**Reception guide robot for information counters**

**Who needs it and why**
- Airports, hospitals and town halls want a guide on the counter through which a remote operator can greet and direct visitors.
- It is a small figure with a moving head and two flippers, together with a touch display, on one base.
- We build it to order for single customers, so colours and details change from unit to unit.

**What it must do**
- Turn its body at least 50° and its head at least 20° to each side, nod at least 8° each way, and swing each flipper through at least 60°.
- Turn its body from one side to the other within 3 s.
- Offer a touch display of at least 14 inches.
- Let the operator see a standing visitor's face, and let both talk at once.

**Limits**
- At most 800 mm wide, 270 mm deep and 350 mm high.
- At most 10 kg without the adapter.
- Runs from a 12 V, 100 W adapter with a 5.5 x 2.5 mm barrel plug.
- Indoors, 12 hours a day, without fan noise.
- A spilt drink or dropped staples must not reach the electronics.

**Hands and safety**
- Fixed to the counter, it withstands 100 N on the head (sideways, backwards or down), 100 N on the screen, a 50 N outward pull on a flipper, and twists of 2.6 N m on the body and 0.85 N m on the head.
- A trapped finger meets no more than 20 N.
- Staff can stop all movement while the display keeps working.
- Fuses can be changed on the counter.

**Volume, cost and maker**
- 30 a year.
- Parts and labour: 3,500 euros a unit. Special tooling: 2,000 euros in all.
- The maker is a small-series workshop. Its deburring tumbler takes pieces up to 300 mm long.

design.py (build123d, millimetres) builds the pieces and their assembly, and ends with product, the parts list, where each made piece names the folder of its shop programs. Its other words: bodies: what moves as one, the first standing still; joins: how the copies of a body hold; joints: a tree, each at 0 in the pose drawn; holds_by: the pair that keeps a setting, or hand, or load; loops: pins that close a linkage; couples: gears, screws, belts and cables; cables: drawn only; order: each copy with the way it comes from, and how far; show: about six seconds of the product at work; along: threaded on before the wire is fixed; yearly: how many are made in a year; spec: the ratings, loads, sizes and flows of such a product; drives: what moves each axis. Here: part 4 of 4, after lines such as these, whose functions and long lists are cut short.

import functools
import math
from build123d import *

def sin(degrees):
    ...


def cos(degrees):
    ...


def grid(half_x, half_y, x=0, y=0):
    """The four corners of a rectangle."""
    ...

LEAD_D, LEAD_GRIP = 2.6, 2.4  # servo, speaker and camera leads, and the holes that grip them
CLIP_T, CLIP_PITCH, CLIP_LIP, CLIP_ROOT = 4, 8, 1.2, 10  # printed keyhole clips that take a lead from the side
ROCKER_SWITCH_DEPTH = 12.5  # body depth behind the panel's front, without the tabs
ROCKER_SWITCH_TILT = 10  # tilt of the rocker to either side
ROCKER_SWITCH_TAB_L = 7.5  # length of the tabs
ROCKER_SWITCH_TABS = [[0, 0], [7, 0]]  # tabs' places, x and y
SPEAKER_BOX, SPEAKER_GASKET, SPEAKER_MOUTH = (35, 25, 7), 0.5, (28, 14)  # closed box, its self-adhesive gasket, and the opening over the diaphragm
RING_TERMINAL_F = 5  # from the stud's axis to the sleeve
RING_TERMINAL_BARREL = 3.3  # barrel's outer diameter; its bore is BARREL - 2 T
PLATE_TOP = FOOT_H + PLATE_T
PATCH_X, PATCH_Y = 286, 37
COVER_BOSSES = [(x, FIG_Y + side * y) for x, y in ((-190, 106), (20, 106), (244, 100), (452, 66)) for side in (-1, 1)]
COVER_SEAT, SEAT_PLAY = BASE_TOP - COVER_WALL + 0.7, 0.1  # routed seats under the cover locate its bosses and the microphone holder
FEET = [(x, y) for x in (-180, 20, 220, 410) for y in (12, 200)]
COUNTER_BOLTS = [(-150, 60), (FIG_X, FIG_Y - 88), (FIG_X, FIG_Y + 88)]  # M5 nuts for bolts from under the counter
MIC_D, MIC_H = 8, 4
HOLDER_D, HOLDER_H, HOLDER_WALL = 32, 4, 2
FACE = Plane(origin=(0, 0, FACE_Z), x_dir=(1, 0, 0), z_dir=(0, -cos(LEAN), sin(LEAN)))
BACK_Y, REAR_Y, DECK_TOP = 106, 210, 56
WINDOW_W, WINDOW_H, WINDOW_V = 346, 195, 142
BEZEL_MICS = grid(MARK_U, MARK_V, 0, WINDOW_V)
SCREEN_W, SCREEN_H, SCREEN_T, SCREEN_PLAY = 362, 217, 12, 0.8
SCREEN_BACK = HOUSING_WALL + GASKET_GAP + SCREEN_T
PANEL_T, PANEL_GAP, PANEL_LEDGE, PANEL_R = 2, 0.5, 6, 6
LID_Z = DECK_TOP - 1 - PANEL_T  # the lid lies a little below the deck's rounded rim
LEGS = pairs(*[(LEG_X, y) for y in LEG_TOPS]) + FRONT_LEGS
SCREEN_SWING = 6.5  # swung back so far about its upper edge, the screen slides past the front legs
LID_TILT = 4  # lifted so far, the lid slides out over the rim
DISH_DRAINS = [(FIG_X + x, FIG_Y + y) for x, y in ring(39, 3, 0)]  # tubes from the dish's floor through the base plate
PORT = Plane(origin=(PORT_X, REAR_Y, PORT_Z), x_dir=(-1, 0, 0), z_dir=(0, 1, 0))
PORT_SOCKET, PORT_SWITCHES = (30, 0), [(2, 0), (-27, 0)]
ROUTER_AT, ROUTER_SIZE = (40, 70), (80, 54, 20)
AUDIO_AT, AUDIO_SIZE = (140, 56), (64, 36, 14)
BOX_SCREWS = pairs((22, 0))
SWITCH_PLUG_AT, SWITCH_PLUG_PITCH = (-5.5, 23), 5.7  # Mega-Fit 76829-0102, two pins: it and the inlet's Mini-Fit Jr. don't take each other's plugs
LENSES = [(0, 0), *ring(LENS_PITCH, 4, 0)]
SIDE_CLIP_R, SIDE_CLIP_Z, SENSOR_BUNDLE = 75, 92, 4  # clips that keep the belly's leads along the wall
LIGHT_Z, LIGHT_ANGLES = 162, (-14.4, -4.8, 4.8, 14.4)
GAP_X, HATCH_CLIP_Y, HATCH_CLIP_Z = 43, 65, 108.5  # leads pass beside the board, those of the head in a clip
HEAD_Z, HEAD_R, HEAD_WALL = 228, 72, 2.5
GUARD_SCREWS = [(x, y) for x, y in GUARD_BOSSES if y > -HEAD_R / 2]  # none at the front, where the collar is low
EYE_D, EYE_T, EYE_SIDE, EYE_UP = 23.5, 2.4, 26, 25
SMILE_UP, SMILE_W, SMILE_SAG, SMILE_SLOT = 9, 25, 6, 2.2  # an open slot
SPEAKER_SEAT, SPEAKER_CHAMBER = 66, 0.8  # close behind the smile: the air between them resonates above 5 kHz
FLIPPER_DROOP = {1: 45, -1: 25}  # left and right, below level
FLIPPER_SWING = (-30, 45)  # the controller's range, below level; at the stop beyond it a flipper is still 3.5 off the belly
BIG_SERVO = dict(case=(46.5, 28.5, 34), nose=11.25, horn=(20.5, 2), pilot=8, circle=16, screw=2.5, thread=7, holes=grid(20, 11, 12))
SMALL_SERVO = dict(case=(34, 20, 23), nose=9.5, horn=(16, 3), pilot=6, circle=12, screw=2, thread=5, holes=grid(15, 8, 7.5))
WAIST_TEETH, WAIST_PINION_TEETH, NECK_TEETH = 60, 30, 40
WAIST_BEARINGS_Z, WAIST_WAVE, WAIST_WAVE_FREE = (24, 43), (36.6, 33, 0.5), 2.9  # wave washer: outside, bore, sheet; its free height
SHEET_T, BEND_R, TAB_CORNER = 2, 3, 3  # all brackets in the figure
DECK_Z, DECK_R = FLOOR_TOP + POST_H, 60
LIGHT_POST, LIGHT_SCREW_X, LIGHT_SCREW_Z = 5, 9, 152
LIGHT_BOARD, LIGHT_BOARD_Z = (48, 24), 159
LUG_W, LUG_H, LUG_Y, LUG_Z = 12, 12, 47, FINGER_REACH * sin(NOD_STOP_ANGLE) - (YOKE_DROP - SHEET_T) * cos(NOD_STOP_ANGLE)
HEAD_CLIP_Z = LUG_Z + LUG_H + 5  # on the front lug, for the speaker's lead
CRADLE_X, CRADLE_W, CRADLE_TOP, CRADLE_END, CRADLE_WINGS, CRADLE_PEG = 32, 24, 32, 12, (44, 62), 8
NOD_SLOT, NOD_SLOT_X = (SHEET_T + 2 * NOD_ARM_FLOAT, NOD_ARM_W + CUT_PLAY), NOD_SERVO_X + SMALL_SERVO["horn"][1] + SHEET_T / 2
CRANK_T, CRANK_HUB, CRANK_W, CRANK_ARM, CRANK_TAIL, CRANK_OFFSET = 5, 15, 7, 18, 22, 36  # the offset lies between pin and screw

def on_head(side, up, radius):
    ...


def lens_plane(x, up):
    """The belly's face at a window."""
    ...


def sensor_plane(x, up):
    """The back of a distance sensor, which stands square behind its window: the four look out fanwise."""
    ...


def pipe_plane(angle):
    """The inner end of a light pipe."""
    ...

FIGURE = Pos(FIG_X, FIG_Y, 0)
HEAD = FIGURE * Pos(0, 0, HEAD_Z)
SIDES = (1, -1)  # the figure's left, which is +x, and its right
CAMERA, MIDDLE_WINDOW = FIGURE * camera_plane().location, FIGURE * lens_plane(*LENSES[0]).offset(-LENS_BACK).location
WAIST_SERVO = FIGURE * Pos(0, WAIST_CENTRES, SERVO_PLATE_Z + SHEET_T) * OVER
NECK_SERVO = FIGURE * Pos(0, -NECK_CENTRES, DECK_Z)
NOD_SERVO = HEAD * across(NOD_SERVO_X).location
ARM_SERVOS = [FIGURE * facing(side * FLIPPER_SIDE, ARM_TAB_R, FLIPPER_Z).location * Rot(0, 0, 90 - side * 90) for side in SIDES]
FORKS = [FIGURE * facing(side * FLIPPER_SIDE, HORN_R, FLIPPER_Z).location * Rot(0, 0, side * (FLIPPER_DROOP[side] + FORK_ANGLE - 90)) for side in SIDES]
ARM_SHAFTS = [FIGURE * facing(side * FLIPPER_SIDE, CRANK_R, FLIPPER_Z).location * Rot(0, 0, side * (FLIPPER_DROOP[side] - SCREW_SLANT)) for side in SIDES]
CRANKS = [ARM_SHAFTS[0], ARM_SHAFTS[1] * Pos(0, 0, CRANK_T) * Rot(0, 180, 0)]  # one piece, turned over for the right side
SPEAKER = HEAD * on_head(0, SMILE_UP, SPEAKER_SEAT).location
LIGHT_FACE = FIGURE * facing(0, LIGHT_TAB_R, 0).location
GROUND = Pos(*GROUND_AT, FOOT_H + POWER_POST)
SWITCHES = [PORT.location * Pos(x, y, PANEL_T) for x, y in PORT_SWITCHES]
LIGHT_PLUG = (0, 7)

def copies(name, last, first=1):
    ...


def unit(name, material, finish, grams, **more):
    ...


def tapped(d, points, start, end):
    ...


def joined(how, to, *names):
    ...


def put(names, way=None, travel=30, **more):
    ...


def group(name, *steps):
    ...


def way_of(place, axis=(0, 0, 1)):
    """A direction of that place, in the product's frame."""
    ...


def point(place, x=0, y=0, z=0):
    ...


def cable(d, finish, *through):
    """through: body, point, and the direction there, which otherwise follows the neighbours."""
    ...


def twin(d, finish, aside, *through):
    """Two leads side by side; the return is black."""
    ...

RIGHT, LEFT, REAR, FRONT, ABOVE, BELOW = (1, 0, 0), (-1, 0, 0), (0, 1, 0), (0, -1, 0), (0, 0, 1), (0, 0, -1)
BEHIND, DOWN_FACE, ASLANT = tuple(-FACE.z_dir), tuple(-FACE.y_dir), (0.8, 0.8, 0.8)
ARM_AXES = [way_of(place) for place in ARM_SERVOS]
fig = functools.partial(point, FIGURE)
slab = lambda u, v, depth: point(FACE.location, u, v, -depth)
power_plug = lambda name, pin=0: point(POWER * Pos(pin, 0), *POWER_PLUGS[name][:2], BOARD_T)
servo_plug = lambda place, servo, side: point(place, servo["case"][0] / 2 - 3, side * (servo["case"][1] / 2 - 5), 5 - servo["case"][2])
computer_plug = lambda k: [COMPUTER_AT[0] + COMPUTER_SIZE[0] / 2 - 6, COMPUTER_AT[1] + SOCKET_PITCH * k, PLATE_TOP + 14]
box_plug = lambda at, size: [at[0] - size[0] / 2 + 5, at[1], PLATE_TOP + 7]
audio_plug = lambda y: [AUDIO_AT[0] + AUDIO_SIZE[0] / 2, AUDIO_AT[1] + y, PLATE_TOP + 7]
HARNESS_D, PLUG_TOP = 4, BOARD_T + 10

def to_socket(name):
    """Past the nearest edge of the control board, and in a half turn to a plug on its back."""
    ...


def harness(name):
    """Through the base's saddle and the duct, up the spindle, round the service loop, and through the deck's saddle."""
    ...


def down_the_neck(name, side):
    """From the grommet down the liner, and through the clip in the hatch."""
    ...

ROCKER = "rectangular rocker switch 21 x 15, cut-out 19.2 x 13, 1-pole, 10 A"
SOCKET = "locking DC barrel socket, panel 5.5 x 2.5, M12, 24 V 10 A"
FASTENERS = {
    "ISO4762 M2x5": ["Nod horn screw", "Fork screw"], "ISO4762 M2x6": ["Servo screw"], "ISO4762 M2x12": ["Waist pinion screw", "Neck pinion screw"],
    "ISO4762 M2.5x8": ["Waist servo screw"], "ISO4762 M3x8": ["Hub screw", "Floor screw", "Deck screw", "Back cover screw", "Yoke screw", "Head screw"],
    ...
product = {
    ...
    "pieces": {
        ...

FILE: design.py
        "Router": unit("LTE mobile router, USB 5 V 3 W, two M3 inserts", "ABS", "dark grey plastic", 90, threads=tapped(3, BOX_SCREWS, 0, 7)),
        "Audio unit": unit("USB audio unit with echo canceller, five microphone inputs and a line output, 5 V 1 W, two M3 inserts", "ABS", "dark grey plastic", 35, threads=tapped(3, BOX_SCREWS, 0, 7)),
        "Microphone": unit("electret microphone capsule 6 x 2.7 in a rubber boot 8 x 4, -42 dB", "aluminium", "black", 0.4),
        "Speaker": unit("loudspeaker in a closed box 35 x 25 x 7, 4 ohm, 3 W, with self-adhesive gasket and potted lead", "ABS", "black plastic", 9),
        "Camera": unit("USB camera module 14 x 14, 1080p, wide lens 90 x 58 degrees, 5 V 0.8 W", "FR4", "black plastic", 4),
        "Distance sensor": unit("time-of-flight distance sensor module 12 x 12 with a two-hole rubber hood, I2C with a settable address, 5 V 0.1 W", "FR4", "black plastic", 1.5),
        "Power socket": unit(SOCKET, "pa6, glass-filled", "black plastic", 3, threads=[{"male": True, "d": 12, "pitch": 1, "from": [0, 0, -14], "to": [0, 0, 0]}]),
        "Socket nut": unit(SOCKET, "brass, nickel-plated", "nickel", 1.5, threads=[{"male": False, "d": 12, "pitch": 1, "from": [0, 0, -3], "to": [0, 0, 0]}]),
        "Switch housing": unit(ROCKER, "pa66", "black plastic", 3),
        "Switch rocker": unit(ROCKER, "pa66", "black plastic", 1),
        **{name: {"bought": size} for size, names in FASTENERS.items() for name in names}},
    "bodies": {
        "base": ["Base plate-1"],
        "body": ["Waist hub-1", *copies("Waist outer ring", 2), "Waist wave washer-1", "Floor plate-1", *copies("Hub screw", 4), "Clocking pin-1", *copies("Clinch nut", 4),
                 *copies("Standoff", 3), *copies("Frame post", 4), *copies("Floor screw", 7), "Servo plate-1", *copies("Servo plate screw", 3), "Waist servo-1", *copies("Waist servo screw", 4),
                 "Neck deck-1", "Harness saddle-2", *copies("Saddle screw", 4, 3), *copies("Deck screw", 4), "Neck housing-1", *copies("Neck housing screw", 3), *copies("Neck outer ring", 2), "Neck wave washer-1",
                 *copies("Stop post", 2), *copies("Stop post screw", 2), *copies("Flipper bush", 2),
                 "Servo-1", "Servo-3", "Servo-4", *copies("Servo screw", 4), *copies("Servo screw", 16, 9), *copies("Light board post", 2), "Light board-1", *copies("Light board screw", 2),
                 "Body shell-1", *copies("Shell screw", 4), *copies("Light pipe", 4), "Belly panel-1", *copies("Sensor window", 4), "Camera window-1", "Camera mask-1", "Camera-1", *copies("Distance sensor", 4), "Sensor plate-1",
                 "Collar guard-1", *copies("Guard screw", len(GUARD_SCREWS)), *copies("Sensor screw", 4), *copies("Belly screw", 4), "Back cover-1", *copies("Shell insert", 4), *copies("Back cover screw", 4),
                 "Control board-1", *copies("Control board insert", 4), *copies("Control board screw", 4)],
        "neck": ["Neck shaft-1", "Neck spacer-1", "Neck liner-1", "Neck grommet-1", *copies("Neck inner ring", 2), "Neck circlip-1", "Neck gear-1", "Neck set screw-1",
                 "Yoke hub-1", "Yoke set screw-1", "Neck stop pin-1", "Clocking pin-2", "Yoke-1", *copies("Yoke screw", 4), "Servo-2", *copies("Nod standoff", 4), *copies("Servo screw", 8, 5),
                 *copies("Nod pin", 2), *copies("Nod inner ring", 2), *copies("Nod washer", 2), *copies("Nod screw", 2), *copies("Nut washer", 2), *copies("Nod nut", 2)],
        "head": ["Head shell-1", "Head cradle-1", *copies("Nod outer ring", 2), *copies("Head insert", 4), *copies("Head screw", 4), *copies("Eye", 2), "Speaker-1"],
        "left flipper": ["Left flipper-1", "Flipper shaft-1", "Flipper crank-1", "Crank pin-1", "Crank screw-1"],
        "right flipper": ["Right flipper-1", "Flipper shaft-2", "Flipper crank-2", "Crank pin-2", "Crank screw-2"],
        "nod arm": ["Nod arm-1", "Horn-2", *copies("Nod horn screw", 4)],
        "left fork": ["Flipper fork-1", "Horn-3", *copies("Fork screw", 4)],
        "right fork": ["Flipper fork-2", "Horn-4", *copies("Fork screw", 8, 5)],
        "waist pinion": ["Waist pinion-1", "Waist horn-1", *copies("Waist pinion screw", 4)],
        "neck pinion": ["Neck pinion-1", "Horn-1", *copies("Neck pinion screw", 4)],
        "power rocker": ["Switch rocker-1"],
        "stop rocker": ["Switch rocker-2"]},
    # Glue is solvent cement on the cover's bosses and drains, retaining compound on the nod bearings, their own adhesive on feet and gasket, and epoxy elsewhere.
    "joins": [
        *joined("glue", "Base plate-1", copies("Rubber foot", len(FEET)), copies("Counter spacer", len(COUNTER_BOLTS))),
        *joined("press", "Base plate-1", copies("Power board post", 4), "Ground post-1", copies("Counter nut", len(COUNTER_BOLTS))),
        *joined("glue", "Base cover-1", copies("Cover boss", len(COVER_BOSSES)), copies("Dish drain", len(DISH_DRAINS)), "Microphone holder-1"), ["Microphone-5", "Microphone holder-1", "glue"],
        *[[f"Boss insert-{k}", f"Cover boss-{k}", "press"] for k in range(1, len(COVER_BOSSES) + 1)],
        *joined("press", "Display housing-1", copies("Leg insert", len(LEGS)), copies("Bracket insert", 4), copies("Panel insert", 4), copies("Lid insert", 2), copies("Port insert", 2)),
        *joined("glue", "Display housing-1", copies("Microphone", 4)), ["Screen gasket-1", "Touch screen-1", "glue"], *joined("snap", "Port plate-1", copies("Switch housing", 2)),
        *joined("press", "Foot spindle-1", copies("Waist inner ring", 2), "Waist stop pin-1"), *joined("press", "Waist hub-1", "Waist outer ring-1", "Clocking pin-1"),
        ["Spindle liner-1", "Foot spindle-1", "glue"], ["Neck liner-1", "Yoke hub-1", "glue"], ["Neck grommet-1", "Neck liner-1", "press"], *joined("press", "Yoke hub-1", "Neck stop pin-1", "Clocking pin-2"),
        *joined("press", "Floor plate-1", copies("Clinch nut", 4)), *joined("press", "Neck deck-1", copies("Light board post", 2)),
        *joined("press", "Neck shaft-1", copies("Neck inner ring", 2)), ["Neck outer ring-2", "Neck housing-1", "press"],
        ["Waist circlip-1", "Foot spindle-1", "snap"], ["Neck circlip-1", "Neck shaft-1", "snap"],
        *joined("glue", "Head cradle-1", copies("Nod outer ring", 2)), ["Flipper shaft-1", "Left flipper-1", "glue"], ["Flipper shaft-2", "Right flipper-1", "glue"],
        *[[f"Crank pin-{k}", f"Flipper crank-{k}", "press"] for k in (1, 2)],
        *joined("glue", "Body shell-1", copies("Light pipe", 4), copies("Flipper bush", 2)), *joined("press", "Body shell-1", copies("Shell insert", 4)), *joined("glue", "Belly panel-1", copies("Sensor window", 4), "Camera mask-1"),
        ["Camera window-1", "Camera mask-1", "glue"],
        *joined("press", "Body shell-1", copies("Control board insert", 4)), *joined("press", "Head shell-1", copies("Head insert", 4)), *joined("glue", "Head shell-1", copies("Eye", 2)),
        ["Speaker-1", "Head shell-1", "snap"]],
    # The ranges are the controller's. Hard stops lie beyond them, at 57 (body turn), 30 (head turn) and 13 degrees (nod), and 2 degrees past each end of a flipper's swing.
    "joints": [
        {"name": "body turn", "type": "hinge", "on": "base", "moves": "body", "at": fig(0, 0, WAIST_BEARINGS_Z[0]), "axis": ABOVE, "range": [-52, 52]},
        {"name": "head turn", "type": "hinge", "on": "body", "moves": "neck", "at": fig(0, 0, DECK_Z), "axis": ABOVE, "range": [-25, 25]},
        {"name": "head nod", "type": "hinge", "on": "neck", "moves": "head", "at": fig(0, 0, HEAD_Z), "axis": RIGHT, "range": [-10, 10]},
        {"name": "left wave", "type": "hinge", "on": "body", "moves": "left flipper", "at": point(ARM_SHAFTS[0]), "axis": [-v for v in ARM_AXES[0]], "range": [FLIPPER_DROOP[1] - end for end in FLIPPER_SWING[::-1]]},
        {"name": "right wave", "type": "hinge", "on": "body", "moves": "right flipper", "at": point(ARM_SHAFTS[1]), "axis": ARM_AXES[1], "range": [FLIPPER_DROOP[-1] - end for end in FLIPPER_SWING[::-1]]},
        {"name": "nod arm", "type": "hinge", "on": "neck", "moves": "nod arm", "at": point(NOD_SERVO), "axis": RIGHT},
        *[{"name": name, "type": "hinge", "on": "body", "moves": name, "at": point(place), "axis": way_of(place)} for name, place in zip(("left fork", "right fork"), FORKS)],
        {"name": "waist pinion", "type": "hinge", "on": "body", "moves": "waist pinion", "at": point(WAIST_SERVO), "axis": ABOVE},
        {"name": "neck pinion", "type": "hinge", "on": "body", "moves": "neck pinion", "at": point(NECK_SERVO), "axis": ABOVE},
        *[{"name": name, "type": "hinge", "on": "base", "moves": name, "at": point(place, z=1), "axis": way_of(place, REAR), "range": [0, 2 * ROCKER_SWITCH_TILT], "holds_by": [f"Switch housing-{k}", f"Switch rocker-{k}"]}
          for k, name, place in zip((1, 2), ("power rocker", "stop rocker"), SWITCHES)]],
    "loops": [
        {"between": ["head", "nod arm"], "type": "slot", "at": point(HEAD, NOD_SLOT_X, 0, CRADLE_TOP - SHEET_T / 2), "axis": RIGHT, "along": ABOVE},
        *[{"between": [f"{side} fork", f"{side} flipper"], "type": "slot", "at": point(place, 0, CRANK_ARM, SHEET_T / 2), "axis": way_of(place), "along": way_of(place, REAR)} for side, place in zip(("left", "right"), FORKS)]],
    "couples": [
        {"follows": "waist pinion", "drive": "body turn", "ratio": WAIST_TEETH / WAIST_PINION_TEETH, "between": ["Waist pinion-1", "Waist gear-1"]},
        {"follows": "neck pinion", "drive": "head turn", "ratio": -1, "between": ["Neck pinion-1", "Neck gear-1"]}],
    # Peak is the servo's stall torque after the gears, rated a fifth of that, speed the controller's limit. Unpowered, the head may sink to its stop.
    # The flippers' servos have their current limit stored at 0.18 A, which is 0.2 N m: a finger between flipper and belly meets 15 N at most,
    # and the controller lifts the flipper again when it has been held for 0.5 s.
    "drives": [
        {"joint": "body turn", "by": ["Waist servo-1", "Waist horn-1"], "rated": 0.5, "peak": 2.6, "speed": 60, "brake": False},
        {"joint": "head turn", "by": ["Servo-1", "Horn-1"], "rated": 0.17, "peak": 0.85, "speed": 90, "brake": False},
        {"joint": "head nod", "by": ["Servo-2", "Horn-2"], "rated": 0.18, "peak": 0.9, "speed": 60, "brake": False},
        {"joint": "left wave", "by": ["Servo-3", "Horn-3"], "rated": 0.18, "peak": 0.9, "speed": 120, "brake": False},
        {"joint": "right wave", "by": ["Servo-4", "Horn-4"], "rated": 0.18, "peak": 0.9, "speed": 120, "brake": False}],
    # Supply: an external adapter, 12 V 8.3 A, through the power socket to the power board's inlet fuse (8 A) and suppressor, then through the power switch to three fused rails:
    #   computer 12 V 2 A (its USB ports give 5 V to router, audio unit, camera and touch layer); screen 12 V 1 A;
    #   figure 12 V 5 A (five servos at stall: 4.5 A), through relay K1, whose coil the motor stop switch breaks; the control board goes off with the servos.
    # The two 8 A plugs are of different series, Mini-Fit Jr. at the inlet and Mega-Fit (23 A) at the power switch, so that they can't be swapped.
    # On the control board each servo's socket has a fast fuse of its own, 2 A for the waist and 1 A for the others, which opens well within the adapter's current.
    # The control board makes 5 V 2 A for its controller, amplifier, lights and distance sensors, which draw 1.3 A at the crests of loud speech.
    # Each servo has its driver and absolute encoder inside, no brake, and its own three-core bus lead to the control board.
    # The speaker hangs on the control board's amplifier, the light board on four of its outputs, the distance sensors on its I2C socket.
    # The five microphones go to the audio unit, which also plays the voice, by the line cable to the amplifier: so it has the reference for its echo canceller. There is no fan.
    # The harness is four cables: power, host (USB for the controller), feed (USB for the camera) and line. All are robot cable rated for 180 degrees of twist a metre each way, in one braided sleeve.
    # It is clamped on both sides of the body turn, with 335 mm or more free between the spindle's foot and the deck: the stop's 57 degrees twist it by 170 a metre at most, less what the service loop takes by bending.
    # It ends on the control board; the camera has a lead of its own from there, which never moves. The head's leads are gripped in the neck's grommet and the hatch's clip, the speaker's in the head too.
    # Ground meets the base plate at one place: a lead from the inlet's plug to the ground post, whose hole is masked from the paint.
    "cables": [
        *[cable(2.4, finish, ("base", point(PORT.location * Pos(*PORT_SOCKET), 0, y, -16.5), FRONT), ("base", power_plug("inlet", x), BELOW)) for finish, y, x in (("red plastic", 3, 2.5), ("black plastic", -3, -2.5))],
        cable(1.6, "black plastic", ("base", point(GROUND, RING_TERMINAL_F + 2, 0, RING_TERMINAL_BARREL / 2), RIGHT), ("base", point(GROUND, 20, 0, RING_TERMINAL_BARREL / 2), RIGHT), ("base", [70, 182, 32]),
              ("base", power_plug("inlet", -2.5), BELOW)),
        *[cable(d, finish, ("base", point(place, tab[0], 0, -ROCKER_SWITCH_DEPTH - ROCKER_SWITCH_TAB_L), FRONT), ("base", power_plug(name, side * pitch / 2), BELOW))
          for place, name, d, finish, pitch in zip(SWITCHES, ("switch", "stop"), (2.4, 1.6), ("red plastic", "yellow plastic"), (SWITCH_PLUG_PITCH, 2.5)) for tab, side in zip(ROCKER_SWITCH_TABS, (1, -1))],
        cable(3.5, "black rubber", ("base", power_plug("computer"), ABOVE), ("base", [52, 132, 40]), ("base", [15, 140, 22]), ("base", computer_plug(0), LEFT)),
        cable(3.5, "black rubber", ("base", power_plug("screen"), ABOVE), ("base", [70, 100, 46]), ("base", [28, 72, 76]), ("base", slab(20, 82, 10), FACE.z_dir)),
        cable(5, "black rubber", ("base", computer_plug(-1), RIGHT), ("base", [14, 110, 36]), ("base", [4, 76, 73]), ("base", slab(0, 82, 10), FACE.z_dir)),
        cable(3, "grey plastic", ("base", computer_plug(-2), RIGHT), ("base", [1, 103, 34]), ("base", [-15, 78, 70]), ("base", slab(-20, 82, 10), FACE.z_dir)),
        cable(3, "grey plastic", ("base", computer_plug(-3), RIGHT), ("base", [-6, 93, 32], (0, -0.6, 1)), ("base", [-20, 77, 38], (-1, -0.8, -0.2)), ("base", [-28, 70, 24], BELOW), ("base", [-14, 70, 13], RIGHT), ("base", box_plug(ROUTER_AT, ROUTER_SIZE), RIGHT)),
        cable(3, "grey plastic", ("base", computer_plug(1), RIGHT), ("base", [28, 133, 31]), ("base", [72, 98, 33]), ("base", [94, 68, 18]), ("base", box_plug(AUDIO_AT, AUDIO_SIZE), RIGHT)),
        *twin(1.1, "white plastic", ASLANT, ("base", slab(*BEZEL_MICS[0], 7), BEHIND), ("base", [-170, 36, 32], RIGHT), ("base", [170, 30, 26], RIGHT), ("base", [185, 36, 18], REAR), ("base", audio_plug(-12), LEFT)),
        *twin(1.1, "white plastic", ASLANT, ("base", slab(*BEZEL_MICS[1], 7), BEHIND), ("base", [187, 40, 24]), ("base", audio_plug(-6), LEFT)),
        *twin(1.1, "white plastic", ASLANT, ("base", slab(*BEZEL_MICS[2], 7), BEHIND), ("base", slab(-193, 240, 26), DOWN_FACE), ("base", slab(-193, 110, 26), DOWN_FACE), ("base", slab(-150, 66, 30), RIGHT), ("base", slab(150, 66, 30), RIGHT), ("base", [185, 62, 32], BELOW), ("base", audio_plug(6), LEFT)),
        *twin(1.1, "white plastic", ASLANT, ("base", slab(*BEZEL_MICS[3], 7), BEHIND), ("base", slab(193, 240, 26), DOWN_FACE), ("base", slab(193, 110, 26), DOWN_FACE), ("base", [188, 70, 32], BELOW), ("base", audio_plug(12), LEFT)),
        *twin(1.1, "white plastic", ASLANT, ("base", [PATCH_X, PATCH_Y, COVER_SEAT - HOLDER_H - MIC_H], BELOW), ("base", [PATCH_X - 9, PATCH_Y + 1, 8], LEFT), ("base", [200, 44, 9], LEFT), ("base", audio_plug(0), LEFT)),
        cable(HARNESS_D, "red plastic", ("base", power_plug("figure"), ABOVE), ("base", [145.5, 120, 28], (1, -0.3, 0)), *harness("power")),
        cable(HARNESS_D, "black rubber", ("base", computer_plug(3), RIGHT), ("base", [35, 154, 42]), ("base", [100, 108, 42], RIGHT), *harness("host")),
        cable(HARNESS_D, "black rubber", ("base", computer_plug(2), RIGHT), ("base", [30, 146, 36]), ("base", [100, 101, 37], RIGHT), *harness("feed")),
        cable(HARNESS_D, "grey plastic", ("base", [AUDIO_AT[0] + 10, AUDIO_AT[1] + AUDIO_SIZE[1] / 2, PLATE_TOP + 7], REAR), *harness("line")),
        cable(LEAD_D, "black rubber", ("body", point(CAMERA), way_of(CAMERA, BELOW)), ("body", fig(-11, -58, 93), LEFT), ("body", fig(-56, -44, SIDE_CLIP_Z)),
              ("body", fig(-SIDE_CLIP_R, 0, SIDE_CLIP_Z), REAR), ("body", fig(-60, 40, 88)), *to_socket("camera")),
        cable(LEAD_D, "black plastic", ("body", servo_plug(WAIST_SERVO, BIG_SERVO, -1), ABOVE), ("body", fig(28, 52, 107), (0.7, 0.7, 0)), ("body", fig(GAP_X - 1, 64, 97), (0.2, 1, -0.4)), *to_socket("waist")),
        cable(LEAD_D, "black plastic", ("body", servo_plug(NECK_SERVO, SMALL_SERVO, 1), BELOW), ("body", fig(24, -18, 94)), ("body", fig(40, 12, 116)), ("body", fig(GAP_X, 50, 122), REAR), *to_socket("neck")),
        *[cable(LEAD_D, "black plastic", ("body", servo_plug(ARM_SERVOS[k], SMALL_SERVO, side), [-v for v in ARM_AXES[k]]), ("body", fig(side * 26, 14, 153), REAR), ("body", fig(side * 20, 50, 150)), *to_socket(name))
          for k, side, name in zip((0, 1), SIDES, ("left", "right"))],
        cable(LEAD_D, "black plastic", ("neck", servo_plug(NOD_SERVO, SMALL_SERVO, 1), LEFT), ("neck", fig(-10.5, 5, 214), LEFT), ("neck", fig(-18.5, 5, 206), BELOW), ("neck", fig(-10, 3, 197.5), RIGHT), *down_the_neck("nod", 1)),
        *twin(LEAD_D / 2, "red plastic", ASLANT, ("head", point(SPEAKER, 0, -SPEAKER_BOX[1] / 2, -SPEAKER_BOX[2] + 1), way_of(SPEAKER, FRONT)), ("head", point(HEAD, 0, -LUG_Y - CLIP_T, HEAD_CLIP_Z), REAR),
              ("head", point(HEAD, 0, -LUG_Y, HEAD_CLIP_Z), REAR), ("neck", fig(14, -29, 208), (0, 1, -0.5)), ("neck", fig(4, -12, 198), (-0.5, 1, -0.3)), *down_the_neck("speaker", -1)),
        cable(LEAD_D, "grey plastic", ("body", point(LIGHT_FACE, LIGHT_PLUG[0], LIGHT_BOARD_Z + LIGHT_PLUG[1], LIGHT_POST), REAR), ("body", fig(-7, -30, 160)), ("body", fig(-19, -4, 159)), ("body", fig(-27, 20, 158), REAR), ("body", fig(-10, 52, 151)), *to_socket("lights")),
        *[cable(1.6, "grey plastic", ("body", point(FIGURE * sensor_plane(*at).location), REAR), ("body", fig(*bend), RIGHT), ("body", fig(56 + x, -44, SIDE_CLIP_Z + z)),
                ("body", fig(SIDE_CLIP_R + x, 0, SIDE_CLIP_Z + z), REAR), ("body", fig(60 + x, 40, 88 + z)), *to_socket("sensors"))
          for at, bend, (x, z) in zip(LENSES[1:], ((27, -59, 103), (9, -59, 120), (-11, -60, 101), (9, -59, 86)), grid(0.8, 0.8))]],
    # The harness is threaded up the spindle, laid in its loop and clamped under the deck while the chassis stands on the bench. The belly's leads are clipped to the shell before the chassis goes in.
    # The head's leads are drawn out through the hatch and pressed into their clip before the control board closes it; all plugs go in from the rear, with the back cover off.
    # The figure then lies in a cradle: the base cover goes over its foot and the harness's plugs, a bead of silicone fills the gap round the foot, the harness is laid in the open duct, and the base plate goes on.
    # Back cover, control board, head, collar guard and flippers come off where the figure stands; chassis and belly are reached by taking the base plate off and cutting the bead.
    "order": [
        group("hub", put("Waist hub-1"), put("Clocking pin-1", ABOVE), put(["Waist outer ring-1", "Waist inner ring-1"], BELOW), put("Waist spacer-1", ABOVE), put("Waist wave washer-1", ABOVE), put(["Waist outer ring-2", "Waist inner ring-2"], ABOVE)),
        group("floor", put("Floor plate-1"), put(copies("Clinch nut", 4), ABOVE), put(copies("Standoff", 3) + copies("Frame post", 4), ABOVE), put(copies("Floor screw", 7), BELOW)),
        group("waist drive", put("Servo plate-1"), put(["Waist servo-1", "Waist horn-1"], ABOVE), put(copies("Waist servo screw", 4), BELOW), put("Waist pinion-1", BELOW), put(copies("Waist pinion screw", 4), BELOW)),
        group("neck bearings", put("Neck housing-1"), put(["Neck outer ring-2", "Neck inner ring-2"], ABOVE), put("Neck shaft-1", ABOVE, 40), put("Neck spacer-1", BELOW), put("Neck wave washer-1", BELOW), put(["Neck outer ring-1", "Neck inner ring-1"], BELOW), put("Neck circlip-1", BELOW)),
        group("deck", put("Neck deck-1"), put(copies("Light board post", 2), REAR, 10), put("@neck bearings", BELOW, 50), put(copies("Neck housing screw", 3), ABOVE),
              put(["Servo-1", "Horn-1"], BELOW), put(copies("Servo screw", 4), ABOVE), put("Neck pinion-1", ABOVE, 40), put(copies("Neck pinion screw", 4), ABOVE), put("Neck gear-1", ABOVE, 40), put("Neck set screw-1", REAR, 12),
              *[step for k, way in enumerate(ARM_AXES) for step in (
                  put([f"Servo-{3 + k}", f"Horn-{3 + k}"], path=[[-5.5 * v for v in way], [0, 0, 40]]), put(copies("Servo screw", 12 + 4 * k, 9 + 4 * k), way),
                  put(f"Flipper fork-{1 + k}", way), put(copies("Fork screw", 4 + 4 * k, 1 + 4 * k), way))],
              put("Light board-1", FRONT), put(copies("Light board screw", 2), FRONT), put(copies("Stop post", 2), ABOVE), put(copies("Stop post screw", 2), BELOW)),
        group("chassis", put("Foot spindle-1"), put("Waist stop pin-1", ABOVE), put("Spindle liner-1", ABOVE, 60), put("@hub", ABOVE, 60), put("Waist circlip-1", ABOVE), put("@floor", ABOVE), put(copies("Hub screw", 4), ABOVE), put("Waist gear-1", ABOVE, 80), put("Waist set screw-1", FRONT, 12),
              put("@waist drive", ABOVE, 80), put(copies("Servo plate screw", 3), ABOVE), put("@deck", ABOVE, 40), put(copies("Deck screw", 4), ABOVE),
              put("Harness saddle-2", path=[[0, 0, -6], [0, 50, 0]]), put(copies("Saddle screw", 4, 3), ABOVE)),
        group("belly", put("Belly panel-1"), *[put(f"Sensor window-{k + 1}", way_of(lens_plane(*at).location), 10) for k, at in enumerate(LENSES[1:])],
              put("Camera mask-1", way_of(MIDDLE_WINDOW), 10), put("Camera window-1", way_of(MIDDLE_WINDOW), 10), put("Camera-1", way_of(CAMERA, BELOW)),
              *[put(f"Distance sensor-{k + 1}", way_of(sensor_plane(*at).location, BELOW)) for k, at in enumerate(LENSES[1:])], put("Sensor plate-1", REAR), put(copies("Sensor screw", 4), REAR)),
        group("nod drive", put(["Servo-2", "Horn-2"]), put(copies("Nod standoff", 4), RIGHT), put("Nod arm-1", RIGHT), put(copies("Nod horn screw", 4), RIGHT)),
        group("yoke", put("Yoke hub-1"), put("Neck stop pin-1", REAR), put("Clocking pin-2", ABOVE), put("Neck liner-1", ABOVE, 90), put("Neck grommet-1", ABOVE), put("Yoke-1", ABOVE), put(copies("Yoke screw", 4), ABOVE),
              put("@nod drive", path=[[-1, 0, 0], [0, 0, 50]]), put(copies("Servo screw", 8, 5), RIGHT), put("Head cradle-1", ABOVE, 50),
              *[step for k, way in ((1, RIGHT), (2, LEFT)) for step in (
                  put(f"Nod pin-{k}", way), put([f"Nod outer ring-{k}", f"Nod inner ring-{k}"], way), put(f"Nod washer-{k}", way), put(f"Nut washer-{k}", REAR), put(f"Nod nut-{k}", REAR), put(f"Nod screw-{k}", way))]),
        group("head", put("Head shell-1"), put(copies("Head insert", 4), BELOW, 100), *[put(f"Eye-{k + 1}", on_head(side * EYE_SIDE, EYE_UP, 1).z_dir, 10) for k, side in enumerate(SIDES)],
              put("Speaker-1", path=[list(on_head(0, SMILE_UP, -SPEAKER_SEAT).origin), [0, 0, -90]]), put("@yoke", BELOW, 100), put(copies("Head screw", 4), BELOW, 100)),
        *[group(f"crank {k}", put(f"Flipper crank-{k}"), put(f"Crank pin-{k}", [-v for v in way])) for k, way in enumerate(ARM_AXES, 1)],
        group("left arm", put("Left flipper-1"), put("Flipper shaft-1", [-v for v in ARM_AXES[0]])),
        group("right arm", put("Right flipper-1"), put("Flipper shaft-2", [-v for v in ARM_AXES[1]])),
        group("figure", put("Body shell-1"), put(copies("Shell insert", 4) + copies("Control board insert", 4), REAR), *[put(f"Light pipe-{k + 1}", path=[list(pipe_plane(angle).z_dir * -15), [0, 0, 90]]) for k, angle in enumerate(LIGHT_ANGLES)],
              *[put(f"Flipper bush-{k + 1}", path=[[-15 * v for v in way], [0, 0, 110]]) for k, way in enumerate(ARM_AXES)],
              put("@belly", FRONT), put(copies("Belly screw", 4), REAR, 160), put("@chassis", ABOVE, 250), put(copies("Shell screw", 4), BELOW, 40),
              *[put(f"@crank {k}", path=[[12 * v for v in way_of(place, REAR)], [0, 0, 100]]) for k, place in enumerate(FORKS, 1)],
              put("@left arm", ARM_AXES[0], 45), put("@right arm", ARM_AXES[1], 45), *[put(f"Crank screw-{k}", way_of(place, REAR), 12) for k, place in enumerate(CRANKS, 1)],
              put("Collar guard-1", ABOVE, 70), put(copies("Guard screw", len(GUARD_SCREWS)), ABOVE, 70),
              put("@head", ABOVE, 140), put("Yoke set screw-1", REAR, 90), put("Control board-1", REAR), put(copies("Control board screw", 4), REAR), put("Back cover-1", REAR, 50), put(copies("Back cover screw", 4), REAR, 40)),
        *[group(f"boss {k}", put(f"Cover boss-{k}"), put(f"Boss insert-{k}", BELOW)) for k in range(1, len(COVER_BOSSES) + 1)],
        group("cover", put("Base cover-1"), *[put(f"@boss {k}", BELOW) for k in range(1, len(COVER_BOSSES) + 1)], put(copies("Dish drain", len(DISH_DRAINS)), BELOW), put("Microphone holder-1", BELOW), put("Microphone-5", BELOW)),
        group("screen", put("Touch screen-1"), put("Screen gasket-1", FACE.z_dir)),
        group("ports", put("Port plate-1"), put("Power socket-1", REAR), put("Socket nut-1", FRONT), *[put([f"Switch housing-{k}", f"Switch rocker-{k}"], REAR) for k in (1, 2)]),

        group("display", put("Display housing-1"), put(copies("Leg insert", len(LEGS)), BELOW), put(copies("Bracket insert", 4) + copies("Panel insert", 4), BEHIND, 40), put(copies("Lid insert", 2), ABOVE), put(copies("Port insert", 2), REAR),
              put(copies("Microphone", 2), path=[list(FACE.z_dir * -8), [0, 0, -40]]), put(copies("Microphone", 4, 3), path=[list(FACE.z_dir * -10), list(FACE.y_dir * -180), [0, 25, 0], [0, 0, -90]]),
              put("@screen", turn={"at": slab(0, WINDOW_V + SCREEN_H / 2, SCREEN_BACK), "axis": RIGHT, "angle": SCREEN_SWING}, path=[list(FACE.y_dir.rotate(Axis.X, SCREEN_SWING) * -280)]),
              put(copies("Screen bracket", 2), path=[list(FACE.z_dir * -14), list(FACE.y_dir * -290)]), put(copies("Bracket screw", 4), BEHIND, 40),
              put("@ports", REAR), put(copies("Port screw", 2), REAR)),
        group("plate", put("Base plate-1"), put([*copies("Power board post", 4), "Ground post-1"], BELOW), put(copies("Counter nut", len(COUNTER_BOLTS)), ABOVE),
              put(["Ground terminal-1", "Ground sleeve-1"], ABOVE), put("Ground screw-1", ABOVE), put(["Computer-1", "Router-1", "Audio unit-1"], ABOVE), put(copies("Computer screw", 4) + copies("Unit screw", 4), BELOW),
              put("Power board-1", ABOVE), put(copies("Power board screw", 4), ABOVE)),
        put("@figure"), put("@cover", BELOW, 50), put("@plate", BELOW, 60), put(copies("Spindle screw", 4), BELOW), put(copies("Cover screw", len(COVER_BOSSES)), BELOW),
        put("Harness saddle-1", ABOVE), put(copies("Saddle screw", 2), BELOW),
        put("@display", ABOVE, 60), put(copies("Leg screw", len(LEGS)), BELOW), put(copies("Rubber foot", len(FEET)) + copies("Counter spacer", len(COUNTER_BOLTS)), BELOW),
        put("Drip tray-1", ABOVE, 60), put("Deck lid-1", turn={"at": [0, BACK_Y, LID_Z + PANEL_T], "axis": RIGHT, "angle": LID_TILT}, path=[[0, 110 * cos(LID_TILT), 110 * sin(LID_TILT)]]), put(copies("Thumb screw", 2), ABOVE, 15),
        put("Back panel-1", BEHIND), put(copies("Panel screw", 4), BEHIND, 15)],
    "show": [
        {"light": True, "move": {"body turn": 32, "head turn": 18}, "seconds": 0.9},
        {"move": {"head nod": 10, "left wave": 35, "right wave": 15}, "seconds": 0.5},
        {"move": {"head nod": -8, "left wave": 72, "right wave": 52}, "seconds": 0.6},
        {"move": {"left wave": 28, "right wave": 8}, "seconds": 0.6},
        {"move": {"left wave": 72, "right wave": 52}, "seconds": 0.6},
        {"move": {"body turn": -40, "head turn": -24, "head nod": 6, "left wave": 0, "right wave": 40}, "seconds": 1.9},
        {"move": {"body turn": 0, "head turn": 0, "head nod": 0, "right wave": 0}, "seconds": 1.1}],
    "spec": {"size": [727, 238, 300], "grams": 9000, "volts": 12, "watts": 100,
             # A visitor's hand, and the drives at stall; a harder twist turns the servo back until the stop takes it.
             "loads": [*[{"on": "Head shell-1", "newtons": 100, "way": way} for way in (LEFT, REAR, BELOW)], {"on": "Touch screen-1", "newtons": 100, "way": BEHIND},
                       {"on": "Left flipper-1", "newtons": 50, "way": ARM_AXES[0]}, {"joint": "body turn", "newton_metres": 2.6}, {"joint": "head turn", "newton_metres": 0.85}]}}
